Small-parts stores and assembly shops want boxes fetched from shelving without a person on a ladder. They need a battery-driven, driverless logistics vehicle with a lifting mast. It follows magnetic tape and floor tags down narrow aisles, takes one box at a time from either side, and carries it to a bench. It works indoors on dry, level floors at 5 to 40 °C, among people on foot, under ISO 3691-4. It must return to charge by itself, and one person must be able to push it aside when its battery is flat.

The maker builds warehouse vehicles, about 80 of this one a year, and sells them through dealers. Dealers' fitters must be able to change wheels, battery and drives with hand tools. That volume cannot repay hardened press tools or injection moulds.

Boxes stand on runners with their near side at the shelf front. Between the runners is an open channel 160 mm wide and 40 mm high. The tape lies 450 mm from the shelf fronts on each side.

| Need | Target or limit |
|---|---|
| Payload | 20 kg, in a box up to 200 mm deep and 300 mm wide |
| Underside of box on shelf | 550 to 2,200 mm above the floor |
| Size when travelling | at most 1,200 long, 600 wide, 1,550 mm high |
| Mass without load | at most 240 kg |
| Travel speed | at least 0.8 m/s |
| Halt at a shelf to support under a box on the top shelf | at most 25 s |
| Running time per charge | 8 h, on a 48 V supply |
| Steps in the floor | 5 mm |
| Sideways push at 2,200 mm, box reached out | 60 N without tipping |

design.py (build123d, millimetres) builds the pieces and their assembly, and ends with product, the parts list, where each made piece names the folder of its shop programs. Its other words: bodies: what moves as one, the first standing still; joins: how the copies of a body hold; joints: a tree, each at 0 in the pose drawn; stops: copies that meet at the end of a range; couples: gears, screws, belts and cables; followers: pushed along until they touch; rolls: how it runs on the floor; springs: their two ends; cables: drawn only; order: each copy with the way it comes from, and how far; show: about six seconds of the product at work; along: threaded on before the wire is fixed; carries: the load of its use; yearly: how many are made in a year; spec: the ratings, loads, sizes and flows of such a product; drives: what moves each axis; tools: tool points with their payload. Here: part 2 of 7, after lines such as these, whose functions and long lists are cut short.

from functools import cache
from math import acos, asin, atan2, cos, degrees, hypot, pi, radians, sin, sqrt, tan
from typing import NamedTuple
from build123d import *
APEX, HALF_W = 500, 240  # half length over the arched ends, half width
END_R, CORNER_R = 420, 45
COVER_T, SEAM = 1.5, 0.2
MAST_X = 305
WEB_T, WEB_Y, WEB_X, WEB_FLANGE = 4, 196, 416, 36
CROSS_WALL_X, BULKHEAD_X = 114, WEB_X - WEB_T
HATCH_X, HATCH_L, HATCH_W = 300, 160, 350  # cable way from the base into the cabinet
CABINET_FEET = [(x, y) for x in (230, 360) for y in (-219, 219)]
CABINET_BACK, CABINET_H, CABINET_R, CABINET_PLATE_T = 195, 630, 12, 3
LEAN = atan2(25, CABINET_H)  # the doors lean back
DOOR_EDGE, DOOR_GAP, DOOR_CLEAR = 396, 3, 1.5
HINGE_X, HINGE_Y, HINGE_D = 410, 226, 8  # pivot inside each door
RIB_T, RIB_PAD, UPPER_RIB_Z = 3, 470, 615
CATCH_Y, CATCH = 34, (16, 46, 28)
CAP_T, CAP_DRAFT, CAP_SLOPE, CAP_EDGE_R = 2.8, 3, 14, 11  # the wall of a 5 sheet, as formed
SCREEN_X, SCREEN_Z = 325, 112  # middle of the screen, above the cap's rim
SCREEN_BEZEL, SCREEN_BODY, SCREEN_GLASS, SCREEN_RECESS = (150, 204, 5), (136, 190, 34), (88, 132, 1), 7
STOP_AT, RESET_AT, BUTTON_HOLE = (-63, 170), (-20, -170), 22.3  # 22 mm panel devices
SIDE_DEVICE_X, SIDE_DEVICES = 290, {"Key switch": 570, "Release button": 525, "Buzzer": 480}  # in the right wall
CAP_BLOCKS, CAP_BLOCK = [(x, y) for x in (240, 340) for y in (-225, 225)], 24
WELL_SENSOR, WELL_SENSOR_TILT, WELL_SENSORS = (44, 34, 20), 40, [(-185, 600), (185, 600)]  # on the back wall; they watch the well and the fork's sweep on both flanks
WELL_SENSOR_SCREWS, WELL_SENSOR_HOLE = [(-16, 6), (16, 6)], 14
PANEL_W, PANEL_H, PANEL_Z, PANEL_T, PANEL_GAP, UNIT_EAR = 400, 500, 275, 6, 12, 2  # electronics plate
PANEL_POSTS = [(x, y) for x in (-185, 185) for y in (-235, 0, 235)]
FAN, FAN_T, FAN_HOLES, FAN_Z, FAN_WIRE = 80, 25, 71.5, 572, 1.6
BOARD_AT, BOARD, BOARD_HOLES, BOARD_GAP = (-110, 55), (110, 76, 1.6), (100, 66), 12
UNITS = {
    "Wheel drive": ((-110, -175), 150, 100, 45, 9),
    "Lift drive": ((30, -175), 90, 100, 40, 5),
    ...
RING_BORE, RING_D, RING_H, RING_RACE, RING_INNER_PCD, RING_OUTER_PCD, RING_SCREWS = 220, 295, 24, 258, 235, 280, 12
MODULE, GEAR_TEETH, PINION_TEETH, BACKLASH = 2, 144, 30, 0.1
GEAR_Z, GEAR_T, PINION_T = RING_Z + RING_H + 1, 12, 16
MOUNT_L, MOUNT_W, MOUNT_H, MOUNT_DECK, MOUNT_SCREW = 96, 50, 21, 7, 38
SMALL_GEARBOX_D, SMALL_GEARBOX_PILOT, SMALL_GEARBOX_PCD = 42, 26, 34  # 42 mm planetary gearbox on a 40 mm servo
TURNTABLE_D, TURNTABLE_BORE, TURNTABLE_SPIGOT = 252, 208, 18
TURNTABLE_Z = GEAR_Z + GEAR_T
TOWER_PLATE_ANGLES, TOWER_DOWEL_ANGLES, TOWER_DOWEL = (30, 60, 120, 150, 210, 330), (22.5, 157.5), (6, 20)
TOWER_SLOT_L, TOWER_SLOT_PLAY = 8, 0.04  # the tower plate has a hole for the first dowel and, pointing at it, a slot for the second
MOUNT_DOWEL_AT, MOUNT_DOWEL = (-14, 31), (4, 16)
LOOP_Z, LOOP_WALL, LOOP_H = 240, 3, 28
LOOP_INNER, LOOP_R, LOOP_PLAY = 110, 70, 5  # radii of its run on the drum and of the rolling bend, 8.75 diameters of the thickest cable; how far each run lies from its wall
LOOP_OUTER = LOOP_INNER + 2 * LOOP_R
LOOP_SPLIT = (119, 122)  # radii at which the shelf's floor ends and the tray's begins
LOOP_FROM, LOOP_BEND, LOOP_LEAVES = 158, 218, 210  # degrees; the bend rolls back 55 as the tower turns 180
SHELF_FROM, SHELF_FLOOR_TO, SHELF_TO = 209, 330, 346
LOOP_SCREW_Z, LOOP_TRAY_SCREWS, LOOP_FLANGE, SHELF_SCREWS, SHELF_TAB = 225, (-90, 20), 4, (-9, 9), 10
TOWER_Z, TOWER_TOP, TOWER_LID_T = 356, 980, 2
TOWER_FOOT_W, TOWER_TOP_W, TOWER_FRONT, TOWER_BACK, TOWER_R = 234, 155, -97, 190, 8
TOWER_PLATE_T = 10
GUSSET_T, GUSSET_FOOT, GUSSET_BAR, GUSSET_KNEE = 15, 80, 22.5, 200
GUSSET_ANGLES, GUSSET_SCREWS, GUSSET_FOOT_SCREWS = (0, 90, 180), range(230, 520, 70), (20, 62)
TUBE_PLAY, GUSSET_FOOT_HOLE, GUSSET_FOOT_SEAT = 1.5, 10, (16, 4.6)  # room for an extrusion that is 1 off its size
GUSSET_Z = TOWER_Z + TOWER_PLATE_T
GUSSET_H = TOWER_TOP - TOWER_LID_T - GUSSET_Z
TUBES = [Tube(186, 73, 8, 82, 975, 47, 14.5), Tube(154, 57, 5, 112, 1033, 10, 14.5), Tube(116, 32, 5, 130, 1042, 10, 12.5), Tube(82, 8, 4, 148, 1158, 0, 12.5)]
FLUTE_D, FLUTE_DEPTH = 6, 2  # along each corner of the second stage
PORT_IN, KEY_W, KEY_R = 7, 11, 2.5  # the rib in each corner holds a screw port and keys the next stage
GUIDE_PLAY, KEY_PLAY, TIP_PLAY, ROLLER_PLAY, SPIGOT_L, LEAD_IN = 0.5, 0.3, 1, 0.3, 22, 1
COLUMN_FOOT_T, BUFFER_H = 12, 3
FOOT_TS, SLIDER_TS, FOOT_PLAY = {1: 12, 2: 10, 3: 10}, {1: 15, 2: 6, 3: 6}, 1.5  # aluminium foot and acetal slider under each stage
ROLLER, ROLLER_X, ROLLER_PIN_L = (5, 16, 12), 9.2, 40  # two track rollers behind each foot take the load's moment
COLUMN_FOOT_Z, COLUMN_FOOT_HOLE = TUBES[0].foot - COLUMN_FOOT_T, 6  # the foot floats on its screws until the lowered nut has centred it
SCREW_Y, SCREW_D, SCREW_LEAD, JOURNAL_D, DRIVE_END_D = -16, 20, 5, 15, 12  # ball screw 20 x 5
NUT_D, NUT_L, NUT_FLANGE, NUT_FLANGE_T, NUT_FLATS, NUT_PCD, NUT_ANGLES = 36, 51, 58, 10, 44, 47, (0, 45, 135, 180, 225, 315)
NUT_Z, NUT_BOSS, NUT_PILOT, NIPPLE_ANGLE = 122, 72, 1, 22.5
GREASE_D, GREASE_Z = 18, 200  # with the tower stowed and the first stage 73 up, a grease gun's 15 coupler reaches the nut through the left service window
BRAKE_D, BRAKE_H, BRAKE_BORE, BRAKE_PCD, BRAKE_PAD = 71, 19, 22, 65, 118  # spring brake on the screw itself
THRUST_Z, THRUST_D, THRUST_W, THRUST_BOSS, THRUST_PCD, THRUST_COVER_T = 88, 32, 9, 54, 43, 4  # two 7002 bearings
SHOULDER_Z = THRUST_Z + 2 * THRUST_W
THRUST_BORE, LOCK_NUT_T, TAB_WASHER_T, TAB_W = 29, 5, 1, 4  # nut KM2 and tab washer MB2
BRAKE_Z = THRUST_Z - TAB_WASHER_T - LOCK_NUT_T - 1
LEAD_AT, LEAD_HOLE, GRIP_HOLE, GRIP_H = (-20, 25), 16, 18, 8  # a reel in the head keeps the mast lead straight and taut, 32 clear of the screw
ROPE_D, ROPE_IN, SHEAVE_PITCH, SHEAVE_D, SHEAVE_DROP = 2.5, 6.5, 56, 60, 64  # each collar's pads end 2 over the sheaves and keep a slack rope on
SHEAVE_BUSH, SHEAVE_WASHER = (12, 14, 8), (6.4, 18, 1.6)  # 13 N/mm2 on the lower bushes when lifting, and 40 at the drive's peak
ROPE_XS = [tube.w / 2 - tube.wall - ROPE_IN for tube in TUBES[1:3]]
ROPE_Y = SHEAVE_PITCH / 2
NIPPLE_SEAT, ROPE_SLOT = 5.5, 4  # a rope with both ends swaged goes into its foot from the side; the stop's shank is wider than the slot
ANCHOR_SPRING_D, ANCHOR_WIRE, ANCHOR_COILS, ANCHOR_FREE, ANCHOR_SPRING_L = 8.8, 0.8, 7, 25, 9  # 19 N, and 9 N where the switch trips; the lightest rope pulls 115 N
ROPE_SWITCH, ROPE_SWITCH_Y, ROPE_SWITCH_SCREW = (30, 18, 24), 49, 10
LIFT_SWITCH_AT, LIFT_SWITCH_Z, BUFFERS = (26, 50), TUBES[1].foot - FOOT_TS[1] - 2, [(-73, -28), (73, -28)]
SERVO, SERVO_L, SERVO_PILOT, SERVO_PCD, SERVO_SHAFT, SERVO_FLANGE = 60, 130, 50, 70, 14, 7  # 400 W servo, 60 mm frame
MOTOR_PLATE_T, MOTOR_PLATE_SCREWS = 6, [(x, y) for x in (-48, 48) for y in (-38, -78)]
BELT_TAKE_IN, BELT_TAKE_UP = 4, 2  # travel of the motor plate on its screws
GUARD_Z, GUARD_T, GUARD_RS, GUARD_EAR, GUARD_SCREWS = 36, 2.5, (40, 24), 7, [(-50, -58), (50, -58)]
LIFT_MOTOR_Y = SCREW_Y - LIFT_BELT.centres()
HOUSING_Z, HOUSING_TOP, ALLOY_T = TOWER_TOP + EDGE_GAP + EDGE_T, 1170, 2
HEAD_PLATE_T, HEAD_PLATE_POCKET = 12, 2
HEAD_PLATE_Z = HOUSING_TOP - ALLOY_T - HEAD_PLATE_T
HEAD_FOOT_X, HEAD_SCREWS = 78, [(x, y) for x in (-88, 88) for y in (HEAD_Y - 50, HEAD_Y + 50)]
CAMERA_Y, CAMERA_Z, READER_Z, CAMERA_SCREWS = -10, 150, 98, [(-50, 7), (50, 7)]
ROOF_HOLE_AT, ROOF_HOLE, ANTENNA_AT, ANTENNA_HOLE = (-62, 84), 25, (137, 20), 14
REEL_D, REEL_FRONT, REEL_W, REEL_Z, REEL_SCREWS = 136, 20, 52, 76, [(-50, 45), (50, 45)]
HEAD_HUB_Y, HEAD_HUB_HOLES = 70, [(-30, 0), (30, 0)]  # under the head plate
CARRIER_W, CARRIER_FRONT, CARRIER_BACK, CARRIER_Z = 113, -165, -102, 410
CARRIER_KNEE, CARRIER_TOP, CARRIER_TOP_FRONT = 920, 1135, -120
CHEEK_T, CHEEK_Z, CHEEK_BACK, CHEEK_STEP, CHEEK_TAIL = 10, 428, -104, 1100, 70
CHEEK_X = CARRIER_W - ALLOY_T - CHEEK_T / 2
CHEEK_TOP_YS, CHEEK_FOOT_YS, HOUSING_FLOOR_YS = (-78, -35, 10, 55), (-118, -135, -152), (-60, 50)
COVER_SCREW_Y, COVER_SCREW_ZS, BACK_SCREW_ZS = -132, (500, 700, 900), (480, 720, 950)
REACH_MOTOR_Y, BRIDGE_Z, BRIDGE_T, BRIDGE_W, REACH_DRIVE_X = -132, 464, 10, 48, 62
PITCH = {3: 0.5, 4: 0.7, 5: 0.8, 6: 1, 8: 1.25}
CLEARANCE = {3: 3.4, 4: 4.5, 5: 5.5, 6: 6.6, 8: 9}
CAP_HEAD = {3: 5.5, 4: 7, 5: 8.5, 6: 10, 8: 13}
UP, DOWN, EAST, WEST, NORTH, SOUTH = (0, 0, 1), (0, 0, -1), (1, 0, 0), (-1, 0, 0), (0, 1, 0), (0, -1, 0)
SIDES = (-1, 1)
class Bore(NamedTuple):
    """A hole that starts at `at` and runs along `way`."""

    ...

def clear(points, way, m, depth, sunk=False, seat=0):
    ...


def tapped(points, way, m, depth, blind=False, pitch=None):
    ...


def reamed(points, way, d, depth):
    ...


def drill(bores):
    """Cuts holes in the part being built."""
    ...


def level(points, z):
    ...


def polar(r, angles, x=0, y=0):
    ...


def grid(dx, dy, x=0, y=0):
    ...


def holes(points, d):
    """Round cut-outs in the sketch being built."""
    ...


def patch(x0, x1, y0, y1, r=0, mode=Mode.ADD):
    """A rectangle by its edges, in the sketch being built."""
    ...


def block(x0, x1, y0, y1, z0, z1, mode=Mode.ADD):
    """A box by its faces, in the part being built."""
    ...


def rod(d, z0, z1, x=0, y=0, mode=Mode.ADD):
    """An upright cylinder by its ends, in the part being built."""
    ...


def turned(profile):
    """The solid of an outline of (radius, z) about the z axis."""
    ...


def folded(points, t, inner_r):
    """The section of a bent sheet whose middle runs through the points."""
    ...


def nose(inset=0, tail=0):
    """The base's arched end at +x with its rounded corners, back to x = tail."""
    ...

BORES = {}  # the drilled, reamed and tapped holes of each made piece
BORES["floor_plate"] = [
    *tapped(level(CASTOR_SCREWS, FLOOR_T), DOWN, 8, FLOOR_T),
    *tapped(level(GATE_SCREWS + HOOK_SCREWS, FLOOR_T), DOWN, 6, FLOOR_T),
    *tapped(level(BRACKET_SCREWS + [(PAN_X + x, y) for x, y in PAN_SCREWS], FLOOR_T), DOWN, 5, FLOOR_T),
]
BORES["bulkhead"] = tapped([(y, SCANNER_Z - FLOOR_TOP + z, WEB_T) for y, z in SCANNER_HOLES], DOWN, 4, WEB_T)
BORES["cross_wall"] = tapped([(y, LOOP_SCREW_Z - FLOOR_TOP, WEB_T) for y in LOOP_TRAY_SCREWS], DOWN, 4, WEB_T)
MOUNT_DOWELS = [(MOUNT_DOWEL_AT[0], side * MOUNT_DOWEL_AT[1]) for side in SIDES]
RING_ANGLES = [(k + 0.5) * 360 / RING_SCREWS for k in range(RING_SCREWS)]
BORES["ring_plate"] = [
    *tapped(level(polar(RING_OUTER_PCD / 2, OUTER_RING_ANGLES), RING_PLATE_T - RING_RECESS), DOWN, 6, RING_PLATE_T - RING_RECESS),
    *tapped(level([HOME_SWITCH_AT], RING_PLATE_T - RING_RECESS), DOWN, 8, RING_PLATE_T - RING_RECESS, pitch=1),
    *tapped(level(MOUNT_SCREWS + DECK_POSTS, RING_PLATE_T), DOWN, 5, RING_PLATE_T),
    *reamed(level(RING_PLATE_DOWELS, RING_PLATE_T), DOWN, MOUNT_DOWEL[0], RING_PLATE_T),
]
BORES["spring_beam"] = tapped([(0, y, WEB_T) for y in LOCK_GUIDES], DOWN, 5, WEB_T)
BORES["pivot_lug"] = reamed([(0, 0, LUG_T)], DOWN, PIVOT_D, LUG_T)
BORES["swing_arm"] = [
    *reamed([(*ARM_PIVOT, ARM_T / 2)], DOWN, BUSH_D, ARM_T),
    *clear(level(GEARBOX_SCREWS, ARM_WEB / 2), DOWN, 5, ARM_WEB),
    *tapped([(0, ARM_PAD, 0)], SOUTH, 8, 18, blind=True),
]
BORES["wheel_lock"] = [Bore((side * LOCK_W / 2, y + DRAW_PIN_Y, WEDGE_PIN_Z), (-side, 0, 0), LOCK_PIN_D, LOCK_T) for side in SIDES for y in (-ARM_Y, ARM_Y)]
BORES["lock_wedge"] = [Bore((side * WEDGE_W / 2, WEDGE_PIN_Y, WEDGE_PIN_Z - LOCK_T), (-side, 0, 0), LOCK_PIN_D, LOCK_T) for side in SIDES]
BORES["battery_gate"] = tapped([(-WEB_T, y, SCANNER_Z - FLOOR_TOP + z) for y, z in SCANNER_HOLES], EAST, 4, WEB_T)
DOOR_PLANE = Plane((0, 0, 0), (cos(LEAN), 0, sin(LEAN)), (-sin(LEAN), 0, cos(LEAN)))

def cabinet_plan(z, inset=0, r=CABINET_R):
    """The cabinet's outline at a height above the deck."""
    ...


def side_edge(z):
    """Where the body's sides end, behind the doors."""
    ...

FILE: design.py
def cabinet_plate(z):
    """A plate that fits inside the body and reaches out under or over the doors."""
    with BuildSketch() as outline:
        add(cabinet_plan(z))
        patch(0, side_edge(z) + 0.5, -HALF_W - 1, HALF_W + 1, mode=Mode.SUBTRACT)
        add(cabinet_plan(z, COVER_T, CABINET_R - COVER_T))
    return outline.sketch


def hinge_point(side, z):
    return (HINGE_X / cos(LEAN) - z * tan(LEAN), side * HINGE_Y, z)


def make_cabinet_body():
    x, y = CABINET_BACK + COVER_T / 2, HALF_W - COVER_T / 2
    with BuildPart() as body:
        with BuildSketch():
            add(folded([(DOOR_EDGE, -y), (x, -y), (x, y), (DOOR_EDGE, y)], COVER_T, CABINET_R - COVER_T))
        extrude(amount=CABINET_H)
        split(bisect_by=Plane((side_edge(0), 0, 0), z_dir=DOOR_PLANE.x_dir), keep=Keep.BOTTOM)
        with BuildSketch(Plane.YZ.offset(CABINET_BACK)):  # back wall
            with Locations(*[(u, PANEL_Z + v) for u, v in PANEL_POSTS]):
                Circle(3.55)  # pressed standoffs
            with Locations(*grid(FAN_HOLES, FAN_HOLES, 0, FAN_Z)):
                Circle(CLEARANCE[4] / 2)
            with Locations((0, FAN_Z)):
                with GridLocations(1, 9, 1, 7):
                    SlotOverall(56, 5)  # air out
            with Locations((0, 90)):
                with GridLocations(80, 9, 3, 5):
                    SlotOverall(60, 5)  # air in
            with Locations(*WELL_SENSORS):
                Circle(WELL_SENSOR_HOLE / 2)
                with Locations(*WELL_SENSOR_SCREWS):
                    Circle(CLEARANCE[4] / 2)
        extrude(amount=COVER_T, mode=Mode.SUBTRACT)
        with BuildSketch(Plane.XZ.offset(HALF_W)):  # right wall
            with Locations(*[(SIDE_DEVICE_X, z) for z in SIDE_DEVICES.values()]):
                Circle(BUTTON_HOLE / 2)
        extrude(amount=-COVER_T, mode=Mode.SUBTRACT)
    return body.part


def make_cabinet_floor():
    with BuildPart() as floor:
        with BuildSketch():
            add(cabinet_plate(0))
            holes(CABINET_FEET, CLEARANCE[6])
            holes([hinge_point(side, CABINET_PLATE_T / 2)[:2] for side in SIDES], HINGE_D + 0.3)
            with Locations((HATCH_X, 0)):
                RectangleRounded(HATCH_L, HATCH_W, 20, mode=Mode.SUBTRACT)
        extrude(amount=CABINET_PLATE_T)
    return floor.part


CATCH_FACE = RIB_PAD / cos(LEAN) - (UPPER_RIB_Z + 6) * tan(LEAN)
CATCH_SCREWS = [(CATCH_FACE - CATCH[0] / 2, side * CATCH_Y + v) for side in SIDES for v in (-15, 15)]


def make_cabinet_frame():
    with BuildPart() as frame:
        with BuildSketch():
            add(cabinet_plate(CABINET_H - CABINET_PLATE_T))
            patch(CABINET_BACK + 25, 400, -195, 195, 45, Mode.SUBTRACT)
            holes([hinge_point(side, CABINET_H - CABINET_PLATE_T / 2)[:2] for side in SIDES], HINGE_D + 0.3)
            holes(CAP_BLOCKS + CATCH_SCREWS, CLEARANCE[4])
        extrude(amount=CABINET_PLATE_T)
    return frame.part


def make_left_door():
    with BuildPart() as door:
        with BuildSketch(DOOR_PLANE.offset(-30)):
            add(nose(0, DOOR_EDGE))
            add(nose(COVER_T, DOOR_EDGE - 1), mode=Mode.SUBTRACT)
            patch(0, APEX + 1, -HALF_W - 1, DOOR_GAP / 2, mode=Mode.SUBTRACT)
        extrude(amount=CABINET_H + 60)
        block(0, APEX + 10, 0, HALF_W + 10, CABINET_PLATE_T + DOOR_CLEAR, CABINET_H - CABINET_PLATE_T - DOOR_CLEAR, Mode.INTERSECT)
    return door.part


def make_right_door():
    with BuildPart() as door:
        add(mirror(make_left_door(), Plane.XZ, mode=Mode.PRIVATE))
    return door.part


def make_door_rib():
    with BuildPart() as rib:
        with BuildSketch():
            add(nose(COVER_T, DOOR_EDGE))
            Polygon((RIB_PAD, 6), (APEX, 6), (APEX, HALF_W), (HINGE_X - 9, HALF_W), (HINGE_X - 9, HINGE_Y - 12), (RIB_PAD - 22, 140), (RIB_PAD, 64), align=None, mode=Mode.INTERSECT)
            holes([(HINGE_X, HINGE_Y)], HINGE_D + 0.3)
        extrude(amount=RIB_T)
    return rib.part


HINGE_PIN_L, HINGE_HEAD = CABINET_H + 0.4, (12, 2.5)


def make_hinge_pin():
    with BuildPart() as pin:
        rod(HINGE_D, 0, -HINGE_PIN_L)
        chamfer(pin.edges().sort_by(Axis.Z)[0], 0.3)
        rod(HINGE_HEAD[0], 0, HINGE_HEAD[1])
    return pin.part


CAP_FACE = Plane((SCREEN_X, 0, SCREEN_Z), (cos(radians(CAP_SLOPE)), 0, -sin(radians(CAP_SLOPE))), (sin(radians(CAP_SLOPE)), 0, cos(radians(CAP_SLOPE))))


def cap_body(inset, below=0):
    """The cap as a solid, or with an inset the room in it."""
    high, taper = 160, tan(radians(CAP_DRAFT))
    with BuildPart() as body:
        for z in (-below, high):
            with BuildSketch(Plane.XY.offset(z)):
                add(cabinet_plan(CABINET_H, inset + z * taper, CABINET_R - inset))
        loft(ruled=True)
        split(bisect_by=CAP_FACE.offset(-inset), keep=Keep.BOTTOM)
        fillet(body.faces().filter_by(CAP_FACE).sort_by(Axis.Z)[-1].edges(), CAP_EDGE_R - inset)
    return body.part


def make_cap():
    with BuildPart() as cap:
        add(cap_body(0))
        add(cap_body(CAP_T, 1), mode=Mode.SUBTRACT)
        split(bisect_by=Plane.XY.offset(SEAM))  # it stands on its blocks, not on its rim
        with BuildSketch(CAP_FACE):
            RectangleRounded(SCREEN_BODY[0] + 1, SCREEN_BODY[1] + 1, 4.5)
            with Locations(STOP_AT, RESET_AT):
                Circle(BUTTON_HOLE / 2)
        extrude(amount=CAP_T + 1, both=True, mode=Mode.SUBTRACT)
    return cap.part


CAP_BLOCK_FACE = HALF_W - CAP_T - CAP_BLOCKS[1][1] - 0.1
BORES["cap_block"] = [Bore((0, 0, 0), UP, 5, 12, blind=True)]


def make_cap_block():
    """Bonded inside the cap; it holds a heat-set insert."""
    with BuildPart() as lump:
        with BuildSketch(Plane.YZ):
            Polygon((-8, 0), (CAP_BLOCK_FACE, 0), (CAP_BLOCK_FACE - CAP_BLOCK * tan(radians(CAP_DRAFT)), CAP_BLOCK), (-8, CAP_BLOCK), align=None)
        extrude(amount=CAP_BLOCK / 2, both=True)
        drill(BORES["cap_block"])
    return lump.part


YOKE_SCREWS = [(0, -50), (0, 50)]


def make_screen_yoke():
    """Draws the screen's bezel down on the cap."""
    half, leg = SCREEN_BODY[1] / 2 + 8, SCREEN_BODY[2] - CAP_T
    with BuildPart() as yoke:
        with BuildSketch(Plane.YZ):
            add(folded([(-half, leg), (-half, -COVER_T / 2), (half, -COVER_T / 2), (half, leg)], COVER_T, COVER_T))
        extrude(amount=20, both=True)
        for x, y in YOKE_SCREWS:
            rod(CLEARANCE[4], -COVER_T, 0, x, y, Mode.SUBTRACT)
    return yoke.part


def unit_screws(height, x=0, y=0):
    return [(x, y + side * (height / 2 + 5.5)) for side in SIDES]


PANEL_UNIT_SCREWS = [p for at, _, height, _, _ in UNITS.values() for p in unit_screws(height, *at)]
BOARD_POSTS = grid(*BOARD_HOLES, *BOARD_AT)
BORES["electronics_plate"] = [
    *tapped(level(PANEL_UNIT_SCREWS, PANEL_T), DOWN, 4, PANEL_T),
    *clear(level(PANEL_POSTS, PANEL_T), DOWN, 4, PANEL_T),
    *[Bore(p, DOWN, 4.2, PANEL_T) for p in level(BOARD_POSTS, PANEL_T)],  # pressed standoffs
]


def make_electronics_plate():
    """Heat sink of the drives; each unit unscrews from the front."""
    with BuildPart() as plate:
        with BuildSketch():
            RectangleRounded(PANEL_W, PANEL_H, 8)
        extrude(amount=PANEL_T)
        drill(BORES["electronics_plate"])
    return plate.part


def make_distribution_board():
    with BuildPart() as board:
        with BuildSketch():
            Rectangle(*BOARD[:2])
            holes(grid(*BOARD_HOLES), 3.2)
        extrude(amount=BOARD[2])
    return board.part


# ======== Swivel


def gear_outline(teeth):
    """Involute teeth of 20 degrees, the first on +x."""
    pitch_r, pressure = MODULE * teeth / 2, radians(20)
    base_r, tip_r, root_r = pitch_r * cos(pressure), pitch_r + MODULE, pitch_r - 1.25 * MODULE

    def half_angle(r):
        roll = acos(min(base_r / r, 1))
        return degrees((pi * MODULE / 2 - BACKLASH) / (2 * pitch_r) + tan(pressure) - pressure - tan(roll) + roll)

    start_r, step, edges = pitch_r - 0.95 * MODULE, 360 / teeth, []
    root_angle = half_angle(start_r) + degrees(0.22 * MODULE / root_r)
    for k in range(teeth):
        def spot(r, a):
            return polar(r, [k * step + a])[0]

        for side in SIDES:
            edges.append(Edge.make_line(spot(root_r, side * root_angle), spot(start_r, side * half_angle(start_r))))
            edges.append(Edge.make_three_point_arc(*[spot(r, side * half_angle(r)) for r in (start_r, pitch_r, tip_r)]))
        edges.append(Edge.make_line(spot(tip_r, -half_angle(tip_r)), spot(tip_r, half_angle(tip_r))))
        edges.append(Edge.make_line(spot(root_r, root_angle), spot(root_r, step - root_angle)))
    return Face(Wire(edges))


INNER_RING_SCREWS = polar(RING_INNER_PCD / 2, RING_ANGLES)
GEAR_SEAT = [(RING_BORE / 2 + 1, 0), (RING_BORE / 2, 1), (RING_BORE / 2, GEAR_T - 0.5), (RING_BORE / 2 + 0.5, GEAR_T)]
BORES["ring_gear"] = clear(level(INNER_RING_SCREWS, GEAR_T), DOWN, 6, GEAR_T)


def make_ring_gear():
    with BuildPart() as gear:
        extrude(gear_outline(GEAR_TEETH), GEAR_T, UP)
        add(turned([(0, 0), *GEAR_SEAT, (0, GEAR_T)]), mode=Mode.SUBTRACT)
        drill(BORES["ring_gear"])
    return gear.part


PINION_BORE, PINION_KEY, PINION_KEY_TO = 12, 4, 7.8  # DIN 6885 key 4 x 4


def make_pinion():
    with BuildPart() as pinion:
        extrude(gear_outline(PINION_TEETH), PINION_T, UP)
        add(turned([(0, 0), (PINION_BORE / 2, 0), (PINION_BORE / 2, PINION_T - 0.5), (PINION_BORE / 2 + 0.5, PINION_T), (0, PINION_T)]), mode=Mode.SUBTRACT)
        block(0, PINION_KEY_TO, -PINION_KEY / 2, PINION_KEY / 2, 0, PINION_T, Mode.SUBTRACT)
    return pinion.part


SMALL_GEARBOX_SCREWS = polar(SMALL_GEARBOX_PCD / 2, (45, 135, 225, 315))
BORES["pinion_mount"] = [
    *clear([(0, side * MOUNT_SCREW, MOUNT_H) for side in SIDES], DOWN, 5, MOUNT_H, seat=5.5),
    *clear(level(SMALL_GEARBOX_SCREWS, MOUNT_H), DOWN, 3, MOUNT_DECK, sunk=True),
    *reamed(level(MOUNT_DOWELS, MOUNT_H), DOWN, MOUNT_DOWEL[0], MOUNT_H),
]


def make_pinion_mount():
    with BuildPart() as mount:
        with BuildSketch():
            SlotOverall(MOUNT_L, MOUNT_W, rotation=90)
        extrude(amount=MOUNT_H)
        rod(SMALL_GEARBOX_D + 2, 0, MOUNT_H - MOUNT_DECK, mode=Mode.SUBTRACT)
        rod(SMALL_GEARBOX_PILOT, 0, MOUNT_H, mode=Mode.SUBTRACT)
        drill(BORES["pinion_mount"])
    return mount.part


TURNTABLE_H, SPIGOT_R = TOWER_Z - TURNTABLE_Z, RING_BORE / 2 - 0.03
TURNTABLE = [(TURNTABLE_BORE / 2, -TURNTABLE_SPIGOT), (SPIGOT_R - 1, -TURNTABLE_SPIGOT), (SPIGOT_R, 1 - TURNTABLE_SPIGOT), (SPIGOT_R, 0), (TURNTABLE_D / 2, 0),
             (TURNTABLE_D / 2, TURNTABLE_H - 0.5), (TURNTABLE_D / 2 - 0.5, TURNTABLE_H), (TURNTABLE_BORE / 2 + 1, TURNTABLE_H), (TURNTABLE_BORE / 2, TURNTABLE_H - 1)]
TOWER_PLATE_SCREWS = polar(RING_INNER_PCD / 2, TOWER_PLATE_ANGLES)
TOWER_DOWELS = polar(RING_INNER_PCD / 2, TOWER_DOWEL_ANGLES)
BORES["turntable"] = [
    *clear(level(INNER_RING_SCREWS, TURNTABLE_H), DOWN, 6, TURNTABLE_H, seat=7),
    *tapped(level(TOWER_PLATE_SCREWS, TURNTABLE_H), DOWN, 8, TURNTABLE_H),
    *reamed(level(TOWER_DOWELS, TURNTABLE_H), DOWN, TOWER_DOWEL[0], TURNTABLE_H),
]


def make_turntable():
    with BuildPart() as table:
        add(turned(TURNTABLE))
        drill(BORES["turntable"])
    return table.part


# ======== Tower


def back_y(x, inset=0):
    """The tower's arched back at x."""
    return TOWER_BACK - END_R + sqrt((END_R - inset) ** 2 - x**2)


def tower_plan(half, inset=0):
    x = half - inset
    with BuildSketch() as outline:
        with BuildLine():
            Polyline((-x, back_y(x, inset)), (-x, TOWER_FRONT + inset), (x, TOWER_FRONT + inset), (x, back_y(x, inset)))
            ThreePointArc((x, back_y(x, inset)), (0, TOWER_BACK - inset), (-x, back_y(x, inset)))
        make_face()
        fillet(outline.vertices().group_by(Axis.Y)[0], TOWER_R - inset)
    return outline.sketch


def tower_wall(foot, top, height, t):
    """A flat front and two sides that lean in from the half width `foot` to `top`."""
    lean = atan2(foot - top, height)
    with BuildPart() as wall:
        for inset, mode in ((0, Mode.ADD), (t, Mode.SUBTRACT)):
            x0, x1 = foot - inset / cos(lean) + 20 * tan(lean), top - inset / cos(lean) - 20 * tan(lean)
            with BuildPart(mode=mode) as prism:
                with BuildSketch(Plane.XZ.offset(-TOWER_FRONT - inset)):
                    Polygon((-x0, -20), (x0, -20), (x1, height + 20), (-x1, height + 20), align=None)
                extrude(amount=TOWER_BACK - TOWER_FRONT + inset, dir=NORTH)
                fillet(prism.faces().sort_by(Axis.Y)[0].edges().filter_by(Axis.X, reverse=True), TOWER_R - inset)
        block(-foot - 10, foot + 10, TOWER_FRONT - 1, TOWER_BACK + 10, 0, height, Mode.INTERSECT)
        for side in SIDES:  # each side ends on the arched back
            face = Plane((side * foot, 0, 0), NORTH, (side * cos(lean), 0, sin(lean)))
            ends = [(back_y(foot - t - z * tan(lean)), side * z / cos(lean)) for z in (-5, height / 2, height + 5)]
            with BuildSketch(face):
                with BuildLine():
                    ThreePointArc(*ends) if lean else Line(ends[0], ends[2])
                    Polyline(ends[2], (TOWER_BACK + 20, ends[2][1]), (TOWER_BACK + 20, ends[0][1]), ends[0])
                make_face()
            extrude(amount=2 * t, both=True, mode=Mode.SUBTRACT)
    return wall.part


def tower_back(foot, top, height, t):
    """The rolled back that is welded between those sides."""
    inset = t / cos(atan2(foot - top, height)) + 0.02
    with BuildPart() as room:
        with BuildSketch(Plane.XZ):
            Polygon((inset - foot, 0), (foot - inset, 0), (top - inset, height), (inset - top, height), align=None)
        extrude(amount=2 * TOWER_BACK, dir=NORTH)
        rod(2 * END_R, -1, height + 1, 0, TOWER_BACK - END_R, Mode.INTERSECT)
    with BuildPart() as back:
        thicken(room.faces().filter_by(GeomType.CYLINDER)[0], amount=-t)
    return back.part


SHROUD = (TOWER_FOOT_W, TOWER_TOP_W, TOWER_TOP - TOWER_LID_T - TOWER_Z, COVER_T)
HOUSING = (TOWER_TOP_W, TOWER_TOP_W, HOUSING_TOP - ALLOY_T - HOUSING_Z, ALLOY_T)
LID_SCREWS = polar(TUBES[0].w / 2 + GUSSET_BAR / 2, GUSSET_ANGLES)
GUSSET_FEET = [p for r in GUSSET_FOOT_SCREWS for p in polar(TUBES[0].w / 2 + r, GUSSET_ANGLES)]


def make_shroud():
    return tower_wall(*SHROUD)


def make_shroud_back():
    return tower_back(*SHROUD)


def make_shroud_lid():
    with BuildPart() as lid:
        with BuildSketch():
            add(tower_plan(TOWER_TOP_W))
            add(section(TUBES[0], -TUBE_PLAY), mode=Mode.SUBTRACT)
            holes(LID_SCREWS, CLEARANCE[5])
        extrude(amount=TOWER_LID_T)
    return lid.part


BORES["tower_plate"] = [
    *[Bore(p, UP, GUSSET_FOOT_HOLE, TOWER_PLATE_T, seat=GUSSET_FOOT_SEAT) for p in level(GUSSET_FEET, 0)],  # the gussets float to suit the tube
    *reamed(level(TOWER_DOWELS[:1], 0), UP, TOWER_DOWEL[0], TOWER_PLATE_T),
]


def make_tower_plate():
    with BuildPart() as plate:
        with BuildSketch():
            add(tower_plan(TOWER_FOOT_W - 1.5, COVER_T + 1))
            add(section(TUBES[0], -TUBE_PLAY), mode=Mode.SUBTRACT)
            patch(-62, 62, TOWER_FRONT, 0, mode=Mode.SUBTRACT)
            holes(TOWER_PLATE_SCREWS, CLEARANCE[8])
            holes([(side * 160, 75) for side in SIDES], 70)
            with Locations(TOWER_DOWELS[1]):
                SlotOverall(TOWER_SLOT_L, TOWER_DOWEL[0] + TOWER_SLOT_PLAY, mode=Mode.SUBTRACT)
        extrude(amount=TOWER_PLATE_T)
        drill(BORES["tower_plate"])
    return plate.part


BORES["gusset"] = [
    *clear([(GUSSET_BAR, z, GUSSET_T / 2) for z in GUSSET_SCREWS], WEST, 5, GUSSET_BAR),
    *tapped([(x, 0, GUSSET_T / 2) for x in GUSSET_FOOT_SCREWS], NORTH, 8, 18, blind=True),
    *tapped([(GUSSET_BAR / 2, GUSSET_H, GUSSET_T / 2)], SOUTH, 5, 12, blind=True),
]


def make_gusset():
    """Ties the fixed tube to the tower plate and carries the shroud's lid."""
    with BuildPart() as gusset:
        with BuildSketch():
            Polygon((0, 0), (GUSSET_FOOT, 0), (GUSSET_FOOT, 25), (GUSSET_BAR, GUSSET_KNEE), (GUSSET_BAR, GUSSET_H), (0, GUSSET_H), align=None)
        extrude(amount=GUSSET_T)
        drill(BORES["gusset"])
    return gusset.part


# ======== Mast


def section(tube, inset=0):
    with BuildSketch() as outline:
        RectangleRounded(tube.w - 2 * inset, tube.w - 2 * inset, tube.r - inset)
    return outline.sketch


def corner_radius(tube):
    return (tube.w / 2 - tube.r) * sqrt(2) + tube.r


def ports(tube):
    return polar(corner_radius(tube) - PORT_IN, (45, 135, 225, 315))


def keyed_bore(tube, play=0, key_play=0, tip_play=0):
    """The room in a tube between its four ribs, or with play what slides in it."""
    tip, r = corner_radius(tube) - tube.rib - tip_play, KEY_R + key_play
    with BuildSketch() as room:
        add(section(tube, tube.wall + play))
        with PolarLocations(tip + tube.rib, 4, 45):
            RectangleRounded(2 * tube.rib, KEY_W + 2 * key_play, r, mode=Mode.SUBTRACT)
        flanks = [v for v in room.vertices() if abs(abs(abs(v.X) - abs(v.Y)) / sqrt(2) - KEY_W / 2 - key_play) < 0.01]
        if tube is not TUBES[3]:  # whose ribs meet its flat walls at a sharp angle
            fillet([v for v in flanks if (abs(v.X) + abs(v.Y)) / sqrt(2) > tip + r + 0.5], 1)
    return room.sketch


def extrusion(tube):
    """A tube's section, with a screw port in a rib at each corner."""
    with BuildSketch() as wall:
        add(section(tube))
        add(keyed_bore(tube), mode=Mode.SUBTRACT)
        holes(ports(tube), 5 - PITCH[5])
        if tube is TUBES[2]:
            holes(polar(corner_radius(tube) + FLUTE_D / 2 - FLUTE_DEPTH, (45, 135, 225, 315)), FLUTE_D)
    return wall.sketch


def sheave_z(tube):
    return tube.top + tube.collar - SHEAVE_DROP


def port_threads(tube):
    return tapped(level(ports(tube), 0), UP, 5, 20, blind=True) + tapped(level(ports(tube), tube.top - tube.foot), DOWN, 5, 20, blind=True)


def sheave_holes(tube):
    return [b for side in SIDES for b in clear([(side * tube.w / 2, 0, sheave_z(tube) - tube.foot)], (-side, 0, 0), 6, tube.wall, sunk=True)]


def grease_hole(tube, z):
    return [Bore((tube.w / 2, SCREW_Y, z - tube.foot), WEST, GREASE_D, tube.wall + 1)]


BORES["fixed_tube"] = port_threads(TUBES[0]) + grease_hole(TUBES[0], GREASE_Z) + [
    b for (x, y) in polar(1, GUSSET_ANGLES) for b in tapped([(x * TUBES[0].w / 2, y * TUBES[0].w / 2, GUSSET_Z + z - TUBES[0].foot) for z in GUSSET_SCREWS], (-round(x), -round(y), 0), 5, TUBES[0].wall)]

BORES["fixed_tube"] += tapped([(x, -TUBES[0].w / 2, LOOP_SCREW_Z - TUBES[0].foot) for x in SHELF_SCREWS], NORTH, 4, TUBES[0].wall)
BORES["first_stage"] = port_threads(TUBES[1]) + sheave_holes(TUBES[1]) + grease_hole(TUBES[1], NUT_Z + NUT_FLANGE_T / 2)
BORES["second_stage"] = port_threads(TUBES[2]) + sheave_holes(TUBES[2])
BORES["third_stage"] = port_threads(TUBES[3])


def mast_tube(tube, bores):
    with BuildPart() as part:
        extrude(extrusion(tube), tube.top - tube.foot, UP)
        drill(bores)
    return part.part


def make_fixed_tube():
    return mast_tube(TUBES[0], BORES["fixed_tube"])


def make_first_stage():
    return mast_tube(TUBES[1], BORES["first_stage"])


def make_second_stage():
    return mast_tube(TUBES[2], BORES["second_stage"])


def make_third_stage():
    return mast_tube(TUBES[3], BORES["third_stage"])


COLLAR_SEATS, COLLAR_SPIGOTS = (12, 5.5, 5.5), (8, SPIGOT_L, SPIGOT_L)
for name, tube, seat in zip(("fixed_collar", "first_collar", "second_collar"), TUBES, COLLAR_SEATS):
    BORES[name] = clear(level(ports(tube), tube.collar), DOWN, 5, tube.collar, seat=seat)


def collar(k, bores):
    """Guide and wiper in the mouth of tube k: a flange, and four pads between the tube's ribs."""
    tube, inner = TUBES[k], TUBES[k + 1]
    with BuildPart() as ring:
        extrude(section(tube), tube.collar, UP)
        with BuildSketch():
            add(section(tube, tube.wall + 0.1))
            for turn in (45, 135):
                Rectangle(2 * tube.w, 22, rotation=turn, mode=Mode.SUBTRACT)
        extrude(amount=-COLLAR_SPIGOTS[k])
        extrude(section(inner, -GUIDE_PLAY), tube.collar + SPIGOT_L, both=True, mode=Mode.SUBTRACT)
        chamfer(ring.edges().group_by(Axis.Z)[0], LEAD_IN)
        drill(bores)
    return ring.part


def make_fixed_collar():
    return collar(0, BORES["fixed_collar"])


def make_first_collar():
    return collar(1, BORES["first_collar"])


def make_second_collar():
    return collar(2, BORES["second_collar"])


def anchors(k):
    """Where the ropes over the sheaves of stage k + 1 are fixed; their other ends lie opposite."""
    return [(side * ROPE_XS[k], ROPE_Y) for side in SIDES]


def nipples(k):
    return [(x, -y) for x, y in anchors(k)]


def roller_y(k):
    """The rollers of stage k stand proud of its slider."""
    return TUBES[k - 1].w / 2 - TUBES[k - 1].wall - ROLLER_PLAY - ROLLER[1] / 2


def slider_screws(k):
    return grid(TUBES[k - 1].w - 2 * TUBES[k - 1].wall - 20, 20)


def side_slots(points, width):
    """Slots from these points out to the nearer side, in the sketch being built."""
    with Locations(*[(x + 10 * x / abs(x), y) for x, y in points]):
        SlotCenterToCenter(20, width, mode=Mode.SUBTRACT)


def nut_room(k):
    """The opening in the foot and slider of stage k, for the ball nut and the mast lead."""
    with BuildSketch() as room:
        with Locations((0, SCREW_Y)):
            Circle({2: NUT_BOSS, 3: NUT_FLANGE}[k] / 2 + 1.5)
        if k == 2:
            SlotCenterPoint((LEAD_AT[0] / 2, (LEAD_AT[1] + SCREW_Y) / 2), LEAD_AT, LEAD_HOLE)
            SlotCenterPoint((NUT_FLANGE / 2, SCREW_Y), (NUT_BOSS / 2 + 2, SCREW_Y), 12)  # grease nipple
        else:
            with Locations(LEAD_AT):
                Circle(LEAD_HOLE / 2)
    return room.sketch


ROPE_HOLE, SOCKET_HOLE = 10, 16
NUT_SCREWS = polar(NUT_PCD / 2, [a - NIPPLE_ANGLE for a in NUT_ANGLES], 0, SCREW_Y)
NUT_SEAT_Z, NUT_ROOM = NUT_Z - TUBES[1].foot + FOOT_TS[1], THRUST_BOSS + 5
for k, foot, slider in ((1, "nut_plate", "first_slider"), (2, "second_foot", "second_slider"), (3, "third_foot", "third_slider")):
    BORES[foot] = clear(level(ports(TUBES[k]), 0), UP, 5, FOOT_TS[k]) + tapped(level(slider_screws(k), 0), UP, 4, FOOT_TS[k])
    BORES[foot] += [Bore(p, UP, ROPE_HOLE, FOOT_TS[k]) for p in level(anchors(k - 1), 0)] if k < 3 else []
    BORES[slider] = clear(level(slider_screws(k), 0), UP, 4, SLIDER_TS[k], sunk=True) + [Bore(p, UP, CAP_HEAD[5] + 1, SLIDER_TS[k]) for p in level(ports(TUBES[k]), 0)]
    BORES[slider] += [Bore(p, UP, ROPE_HOLE, SLIDER_TS[k]) for p in level(anchors(k - 1), 0)] if k < 3 else []
BORES["nut_plate"] += [
    *tapped(level(NUT_SCREWS, NUT_SEAT_Z), DOWN, 6, NUT_Z - TUBES[1].foot),
    *clear(level(anchors(1), 0), UP, 5, FOOT_TS[1], seat=ANCHOR_SPRING_L),
    Bore((*LEAD_AT, 0), UP, LEAD_HOLE, FOOT_TS[1]),
]


def slider(k, bores):
    """Guides the foot of stage k, keys it on the ribs of the tube around it, and shuts the rollers' pin in."""
    with BuildPart() as guide:
        with BuildSketch():
            add(keyed_bore(TUBES[k - 1], GUIDE_PLAY, KEY_PLAY, TIP_PLAY))
            patch(-ROLLER_X - ROLLER[2] / 2 - 0.3, ROLLER_X + ROLLER[2] / 2 + 0.3, roller_y(k) - ROLLER[1] / 2 - 3, TUBES[0].w, 3, Mode.SUBTRACT)
            if k == 1:
                holes([(0, SCREW_Y)], BRAKE_PAD + 3)
                holes(anchors(1), SOCKET_HOLE)
                holes([LIFT_SWITCH_AT], 26)
            else:
                add(nut_room(k), mode=Mode.SUBTRACT)
                side_slots(anchors(k - 2) + nipples(k - 2), ROPE_HOLE)
        extrude(amount=SLIDER_TS[k])
        drill(bores)
    return guide.part


def make_first_slider():
    return slider(1, BORES["first_slider"])


def make_second_slider():
    return slider(2, BORES["second_slider"])


def make_third_slider():
    return slider(3, BORES["third_slider"])


def stage_foot(k):
    """The plate under stage k, with windows for its rollers and a groove for their pin."""
    y = roller_y(k)
    with BuildPart() as foot:
        with BuildSketch():
            add(keyed_bore(TUBES[k - 1], FOOT_PLAY, FOOT_PLAY, FOOT_PLAY))
            for side in SIDES:
                patch(side * (ROLLER_X - ROLLER[2] / 2 - 0.2), side * (ROLLER_X + ROLLER[2] / 2 + 0.2), y - ROLLER[1] / 2 - 3, TUBES[0].w, 3, Mode.SUBTRACT)
            if k > 1:
                add(nut_room(k), mode=Mode.SUBTRACT)
                side_slots(anchors(k - 2), ROPE_HOLE)
                holes(nipples(k - 2), NIPPLE_SEAT)
                side_slots(nipples(k - 2), ROPE_SLOT)
        extrude(amount=FOOT_TS[k])
        with BuildSketch():
            with Locations((0, y)):
                SlotCenterToCenter(ROLLER_PIN_L, ROLLER[0])
        extrude(amount=ROLLER[0], mode=Mode.SUBTRACT)
    return foot.part


def make_second_foot():
    with BuildPart() as foot:
        add(stage_foot(2))
        drill(BORES["second_foot"])
    return foot.part


def make_third_foot():
    with BuildPart() as foot:
        add(stage_foot(3))
        drill(BORES["third_foot"])
    return foot.part


def make_nut_plate():
    """The first stage's foot; its boss stands over the screw's bearings and pilots the nut."""
    with BuildPart() as plate:
        add(stage_foot(1))
        rod(NUT_BOSS, FOOT_TS[1], NUT_SEAT_Z + NUT_PILOT, 0, SCREW_Y)
        rod(NUT_FLANGE + 0.05, NUT_SEAT_Z, NUT_SEAT_Z + NUT_PILOT, 0, SCREW_Y, Mode.SUBTRACT)
        with BuildSketch(Plane.XY.offset(NUT_SEAT_Z + (NUT_FLANGE_T - GREASE_D) / 2)):  # room round the nipple for socket and coupler
            patch(NUT_FLANGE / 2 - 2, NUT_BOSS, SCREW_Y - GREASE_D / 2, SCREW_Y + GREASE_D / 2, 3.5)
        extrude(amount=GREASE_D, mode=Mode.SUBTRACT)
        rod(NUT_ROOM, 0, FOOT_TS[1], 0, SCREW_Y, Mode.SUBTRACT)
        rod(SCREW_D + 4, 0, NUT_SEAT_Z, 0, SCREW_Y, Mode.SUBTRACT)
        drill(BORES["nut_plate"])
    return plate.part


PAD_H, BOSS_H = THRUST_Z - COLUMN_FOOT_Z, SHOULDER_Z - COLUMN_FOOT_Z
GRIP_WALL, BRAKE_ROOM = PAD_H - COLUMN_FOOT_T, BRAKE_Z - COLUMN_FOOT_Z
THRUST_SCREWS = polar(THRUST_PCD / 2, (45, 135, 225, 315), 0, SCREW_Y)
BRAKE_SCREWS = polar(BRAKE_PCD / 2, (30, 150, 270))
ROPE_SWITCHES = [(side * sum(ROPE_XS) / 2, ROPE_SWITCH_Y) for side in SIDES]
ROPE_SWITCH_SCREWS = [(x + side * ROPE_SWITCH_SCREW, y) for x, y in ROPE_SWITCHES for side in SIDES]
BORES["column_foot"] = [
    *[Bore(p, UP, COLUMN_FOOT_HOLE, COLUMN_FOOT_T, seat=(CAP_HEAD[5] + 1.5, 5.5)) for p in level(ports(TUBES[0]), 0)],
    *clear(level(anchors(0), 0), UP, 5, COLUMN_FOOT_T, seat=ANCHOR_SPRING_L),
    *tapped(level(ROPE_SWITCH_SCREWS, 0), UP, 3, 8, blind=True),
    *[b for x, y in MOTOR_PLATE_SCREWS for b in tapped([(x, y, 0)], UP, 6, PAD_H if hypot(x, y - SCREW_Y) < BRAKE_PAD / 2 else COLUMN_FOOT_T)],
    *[Bore(p, UP, SOCKET_HOLE, PAD_H) for p in level(anchors(1), 0)],  # with the mast lowered, the upper ropes' studs pass these, and are set through them
    Bore((*LEAD_AT, COLUMN_FOOT_T), UP, GRIP_HOLE, GRIP_WALL),
    *tapped([(x, y + SCREW_Y, BRAKE_ROOM) for x, y in BRAKE_SCREWS], UP, 3, PAD_H - BRAKE_ROOM),
    *tapped(level([LIFT_SWITCH_AT], 0), UP, 8, COLUMN_FOOT_T, pitch=1),
    *tapped(level(THRUST_SCREWS, BOSS_H), DOWN, 4, 11, blind=True),
]


def make_column_foot():
    with BuildPart() as foot:
        extrude(section(TUBES[0]), COLUMN_FOOT_T, UP)
        rod(BRAKE_PAD, 0, PAD_H, 0, SCREW_Y)
        rod(THRUST_BOSS, 0, BOSS_H, 0, SCREW_Y)
        rod(THRUST_D, PAD_H, BOSS_H, 0, SCREW_Y, Mode.SUBTRACT)  # H7 seat of the bearings
        chamfer([e for e in foot.edges().filter_by(GeomType.CIRCLE).group_by(Axis.Z)[-1] if e.radius < THRUST_D / 2 + 1], 0.5)
        rod(THRUST_BORE, 0, BOSS_H, 0, SCREW_Y, Mode.SUBTRACT)
        rod(BRAKE_D + 1, 0, BRAKE_ROOM, 0, SCREW_Y, Mode.SUBTRACT)  # room for the brake
        rod(GRIP_HOLE + 4, 0, COLUMN_FOOT_T, *LEAD_AT, Mode.SUBTRACT)  # and for the cord grip's barbs
        drill(BORES["column_foot"])
    return foot.part


BORES["bearing_cover"] = clear([(x, y - SCREW_Y, THRUST_COVER_T) for x, y in THRUST_SCREWS], DOWN, 4, THRUST_COVER_T, sunk=True)


def make_bearing_cover():
    with BuildPart() as cover:
        with BuildSketch():
            Circle(THRUST_BOSS / 2 + 1)
            holes([(0, 0)], THRUST_D - 4)
        extrude(amount=THRUST_COVER_T)
        drill(BORES["bearing_cover"])
    return cover.part


SERVO_SCREWS = polar(SERVO_PCD / 2, (45, 135, 225, 315))
BORES["motor_plate"] = tapped(level([(x, y + LIFT_MOTOR_Y) for x, y in SERVO_SCREWS] + GUARD_SCREWS, MOTOR_PLATE_T), DOWN, 5, MOTOR_PLATE_T)


def make_motor_plate():
    with BuildPart() as plate:
        with BuildSketch():
            patch(-59, 59, -26, -90, 8)
            patch(-SERVO / 2 - 2, SERVO / 2 + 2, -60, LIFT_MOTOR_Y - SERVO / 2 - 2, 6)
            holes([(0, LIFT_MOTOR_Y)], SERVO_PILOT + 0.3)
            holes([(0, SCREW_Y)], BRAKE_D + 2 * BELT_TAKE_IN + 3)
            with Locations(*[(x, y + (BELT_TAKE_UP - BELT_TAKE_IN) / 2) for x, y in MOTOR_PLATE_SCREWS]):  # slots set the belt's tension
                SlotCenterToCenter(BELT_TAKE_IN + BELT_TAKE_UP, CLEARANCE[6], rotation=90, mode=Mode.SUBTRACT)
        extrude(amount=MOTOR_PLATE_T)
        drill(BORES["motor_plate"])
    return plate.part


def guard_outline(inset=0):
    flank = degrees(asin((GUARD_RS[0] - GUARD_RS[1]) / (SCREW_Y - LIFT_MOTOR_Y)))
    large, small = (r - inset for r in GUARD_RS)
    with BuildSketch() as outline:
        for y, r in ((SCREW_Y, large), (LIFT_MOTOR_Y, small)):
            with Locations((0, y)):
                Circle(r)
        Polygon(*polar(large, (-flank, 180 + flank), 0, SCREW_Y), *polar(small, (180 + flank, -flank), 0, LIFT_MOTOR_Y), align=None)
    return outline.sketch


def make_belt_guard():
    """A cup that shuts the belt and both pulleys in from below."""
    top = COLUMN_FOOT_Z - MOTOR_PLATE_T - GUARD_Z
    with BuildPart() as guard:
        extrude(guard_outline(), top - 1, UP)
        with BuildSketch(Plane.XY.offset(top)):
            SlotCenterPoint((0, GUARD_SCREWS[1][1]), GUARD_SCREWS[1], 16)
            holes(GUARD_SCREWS, CLEARANCE[5])
        extrude(amount=-GUARD_EAR)
        extrude(Pos(0, 0, GUARD_T) * guard_outline(GUARD_T), top, UP, mode=Mode.SUBTRACT)
    return guard.part


def sector(r0, r1, z0, z1, start, end):
    """Part of a ring about the z axis."""
    with BuildPart() as ring:
        with BuildSketch(Plane.XZ.rotated((0, 0, start))):
            patch(r0, r1, z0, z1)
        revolve(axis=Axis.Z, revolution_arc=end - start)
    return ring.part


def tie_slots(r, angle):
    """Two slots in a wall of the part being built, for a tie round the band of cables."""
    with Locations(*[Rot(0, 0, angle) * Pos(r, 0, z) for z in (1, LOOP_H - 3)]):
        Box(4 * LOOP_WALL, 5, 2, mode=Mode.SUBTRACT)


def make_loop_shelf():
    """The drum on the fixed tube that the band of cables winds on."""
    drum, face, low = LOOP_INNER - LOOP_PLAY, -TUBES[0].w / 2, LOOP_SCREW_Z - LOOP_Z
    with BuildPart() as shelf:
        add(sector(drum - LOOP_WALL, drum, -LOOP_WALL, LOOP_H, SHELF_FROM, SHELF_TO))
        add(sector(drum, LOOP_SPLIT[0], -LOOP_WALL, 0, SHELF_FROM, SHELF_FLOOR_TO))
        block(-18, 18, face, face - SHELF_TAB, low - 8, 0)
        tie_slots(drum - LOOP_WALL, SHELF_FROM + 4)
        drill(clear([(x, face - SHELF_TAB, low) for x in SHELF_SCREWS], NORTH, 4, SHELF_TAB))
    return shelf.part


LOOP_CENTRE = polar(LOOP_INNER + LOOP_R, [LOOP_BEND])[0]


def make_loop_tray():
    """The fixed track that the band of cables rolls out into."""
    wall, face, low = LOOP_OUTER + LOOP_PLAY, CROSS_WALL_X + WEB_T - MAST_X, LOOP_SCREW_Z - LOOP_Z
    y0, y1 = LOOP_TRAY_SCREWS[0] - 30, LOOP_TRAY_SCREWS[1] + 10
    with BuildPart() as tray:
        add(sector(LOOP_SPLIT[1], wall, -LOOP_WALL, 0, LOOP_FROM, LOOP_BEND))
        rod(2 * (LOOP_R + LOOP_PLAY + 1), -LOOP_WALL, 0, *LOOP_CENTRE)
        rod(2 * LOOP_SPLIT[1], -LOOP_WALL, 0, mode=Mode.SUBTRACT)
        add(sector(wall, wall + LOOP_WALL, -LOOP_WALL, LOOP_H, LOOP_FROM, LOOP_BEND))
        block(face, face + LOOP_FLANGE, y0, y1, low - 8, 0)
        for y, reach in ((y0, 110), (y1 - LOOP_WALL, 60)):  # ribs
            with BuildSketch(Plane.XZ.offset(-y)):
                Polygon((face, low - 8), (face + LOOP_FLANGE, low - 8), (face + reach, -LOOP_WALL), (face, -LOOP_WALL), align=None)
            extrude(amount=-LOOP_WALL)
        tie_slots(wall + LOOP_WALL, LOOP_FROM + 2)
        drill(clear([(face + LOOP_FLANGE, y, low) for y in LOOP_TRAY_SCREWS], WEST, 4, LOOP_FLANGE))
    return tray.part


SHEAVE_W, SHEAVE_SPACER, SHEAVE_FLOAT, SEAT_R = SHEAVE_BUSH[2], SHEAVE_WASHER[2], 0.1, SHEAVE_BUSH[1] / 2  # H7 seat
SHEAVE = [(SEAT_R, 0), (SHEAVE_D / 2, 0), (SHEAVE_D / 2, SHEAVE_W), (SEAT_R + 0.4, SHEAVE_W), (SEAT_R, SHEAVE_W - 0.4)]
GROOVE_ROOT, GROOVE_W, GROOVE_Z = (SHEAVE_PITCH - ROPE_D) / 2, ROPE_D + 0.2, ROPE_IN - SHEAVE_SPACER - SHEAVE_FLOAT


def make_sheave():
    with BuildPart() as sheave:
        add(turned(SHEAVE))
        with BuildSketch(Plane.XZ):
            with Locations((GROOVE_ROOT + 5, GROOVE_Z)):
                SlotOverall(10, GROOVE_W)
        revolve(axis=Axis.Z, mode=Mode.SUBTRACT)
    return sheave.part


JOURNAL_R, SHEAVE_PIN_L = SHEAVE_BUSH[0] / 2 - 0.02, SHEAVE_W + 2 * SHEAVE_FLOAT
SHEAVE_PIN = [(3, 1.2), (3, -SHEAVE_PIN_L), (JOURNAL_R - 0.4, -SHEAVE_PIN_L), (JOURNAL_R, 0.4 - SHEAVE_PIN_L), (JOURNAL_R, 0), (8.5, 0), (8.5, 1.2)]


def make_sheave_pin():
    """Tapped M6: a screw from outside draws it and the spacer against the tube's wall."""
    return turned(SHEAVE_PIN)


def make_anchor_spring():
    return make_ring(ANCHOR_SPRING_D - 2 * ANCHOR_WIRE, ANCHOR_SPRING_D, ANCHOR_SPRING_L)  # the room of its coils


# ======== Head

CHEEK_TOP_SCREWS = [(side * CHEEK_X, y) for side in SIDES for y in CHEEK_TOP_YS]
CHEEK_FOOT_SCREWS = [(side * CHEEK_X, y) for side in SIDES for y in CHEEK_FOOT_YS]
HOUSING_FLOOR_SCREWS = [(side * CHEEK_X, y) for side in SIDES for y in HOUSING_FLOOR_YS]
BRIDGE_SCREW_YS = (REACH_MOTOR_Y - 12, REACH_MOTOR_Y + 12)
HEAD_HUB_SCREWS = [(x, HEAD_HUB_Y + y) for x, y in HEAD_HUB_HOLES]
BORES["head_plate"] = [
    *clear(level(ports(TUBES[3]), HEAD_PLATE_T), DOWN, 5, HEAD_PLATE_T - HEAD_PLATE_POCKET, seat=5.5),
    *clear(level(CHEEK_TOP_SCREWS, HEAD_PLATE_T), DOWN, 5, HEAD_PLATE_T, seat=5.5),
    *clear(level(HEAD_SCREWS, HEAD_PLATE_T), DOWN, 4, HEAD_PLATE_T),
    *tapped(level(CAMERA_SCREWS, HEAD_PLATE_T), DOWN, 4, HEAD_PLATE_T),
    *clear(level(REEL_SCREWS, HEAD_PLATE_T), DOWN, 4, HEAD_PLATE_T),
    *clear(level(HEAD_HUB_SCREWS, HEAD_PLATE_T), DOWN, 4, HEAD_PLATE_T, seat=4.5),
    Bore((*LEAD_AT, HEAD_PLATE_T), DOWN, LEAD_HOLE, HEAD_PLATE_T),
]


def make_head_plate():
    with BuildPart() as plate:
        with BuildSketch():
            patch(-CHEEK_X - 10, CHEEK_X + 10, -90, 106, 10)
            holes([ROOF_HOLE_AT], ROOF_HOLE)
        extrude(amount=HEAD_PLATE_T)
        extrude(section(TUBES[3], -0.5), HEAD_PLATE_POCKET, UP, mode=Mode.SUBTRACT)  # pilots on the third stage, which is extruded to 0.4 of its size
        drill(BORES["head_plate"])
    return plate.part


CHEEK_H, CHEEK_ARM = HEAD_PLATE_Z - CHEEK_Z, HOUSING_Z + ALLOY_T - CHEEK_Z
BORES["cheek"] = [
    *tapped([(y, CHEEK_H, CHEEK_T / 2) for y in CHEEK_TOP_YS], SOUTH, 5, 16, blind=True),
    *tapped([(y, 0, CHEEK_T / 2) for y in CHEEK_FOOT_YS], NORTH, 5, 18, blind=True),
    *tapped([(y, CHEEK_ARM, CHEEK_T / 2) for y in HOUSING_FLOOR_YS], NORTH, 4, 10, blind=True),
    *tapped([(CHEEK_BACK, z - CHEEK_Z, CHEEK_T / 2) for z in BACK_SCREW_ZS], WEST, 3, 8, blind=True),
    *tapped([(COVER_SCREW_Y, z - CHEEK_Z, CHEEK_T) for z in COVER_SCREW_ZS], DOWN, 4, CHEEK_T),
    *[b for z, way in ((0, UP), (CHEEK_T, DOWN)) for b in clear([(y, BRIDGE_Z + BRIDGE_T / 2 - CHEEK_Z, z) for y in BRIDGE_SCREW_YS], way, 5, CHEEK_T, sunk=True)],
]


def make_cheek():
    """One of the two plates that hang the carrier from the head plate."""
    front, step = CARRIER_FRONT + 4.5, CHEEK_STEP - CHEEK_Z
    with BuildPart() as cheek:
        with BuildSketch() as outline:
            Polygon((front, 0), (CHEEK_BACK, 0), (CHEEK_BACK, CHEEK_ARM), (CHEEK_TAIL, CHEEK_ARM), (CHEEK_TAIL, CHEEK_H), (TOWER_FRONT + 7, CHEEK_H), (TOWER_FRONT + 7, step),
                    (CARRIER_TOP_FRONT - 3, step), (front, CARRIER_KNEE - CHEEK_Z), align=None)
            fillet(outline.vertices().sort_by_distance((CHEEK_BACK, CHEEK_ARM, 0))[0], 5)
            patch(-55, 40, CHEEK_ARM + 35, CHEEK_H - 40, 20, Mode.SUBTRACT)
        extrude(amount=CHEEK_T)
        drill(BORES["cheek"])
    return cheek.part


def make_housing():
    with BuildPart() as wall:
        add(tower_wall(*HOUSING))
        with BuildSketch(Plane.XZ.offset(-TOWER_FRONT)):  # open behind the carrier, so that no bare edge passes the fixed collar
            patch(-CHEEK_X - 6, CHEEK_X + 6, -5, CHEEK_STEP + 2 - HOUSING_Z, 2)
        extrude(amount=-ALLOY_T, mode=Mode.SUBTRACT)
    return wall.part


def make_housing_back():
    return tower_back(*HOUSING)
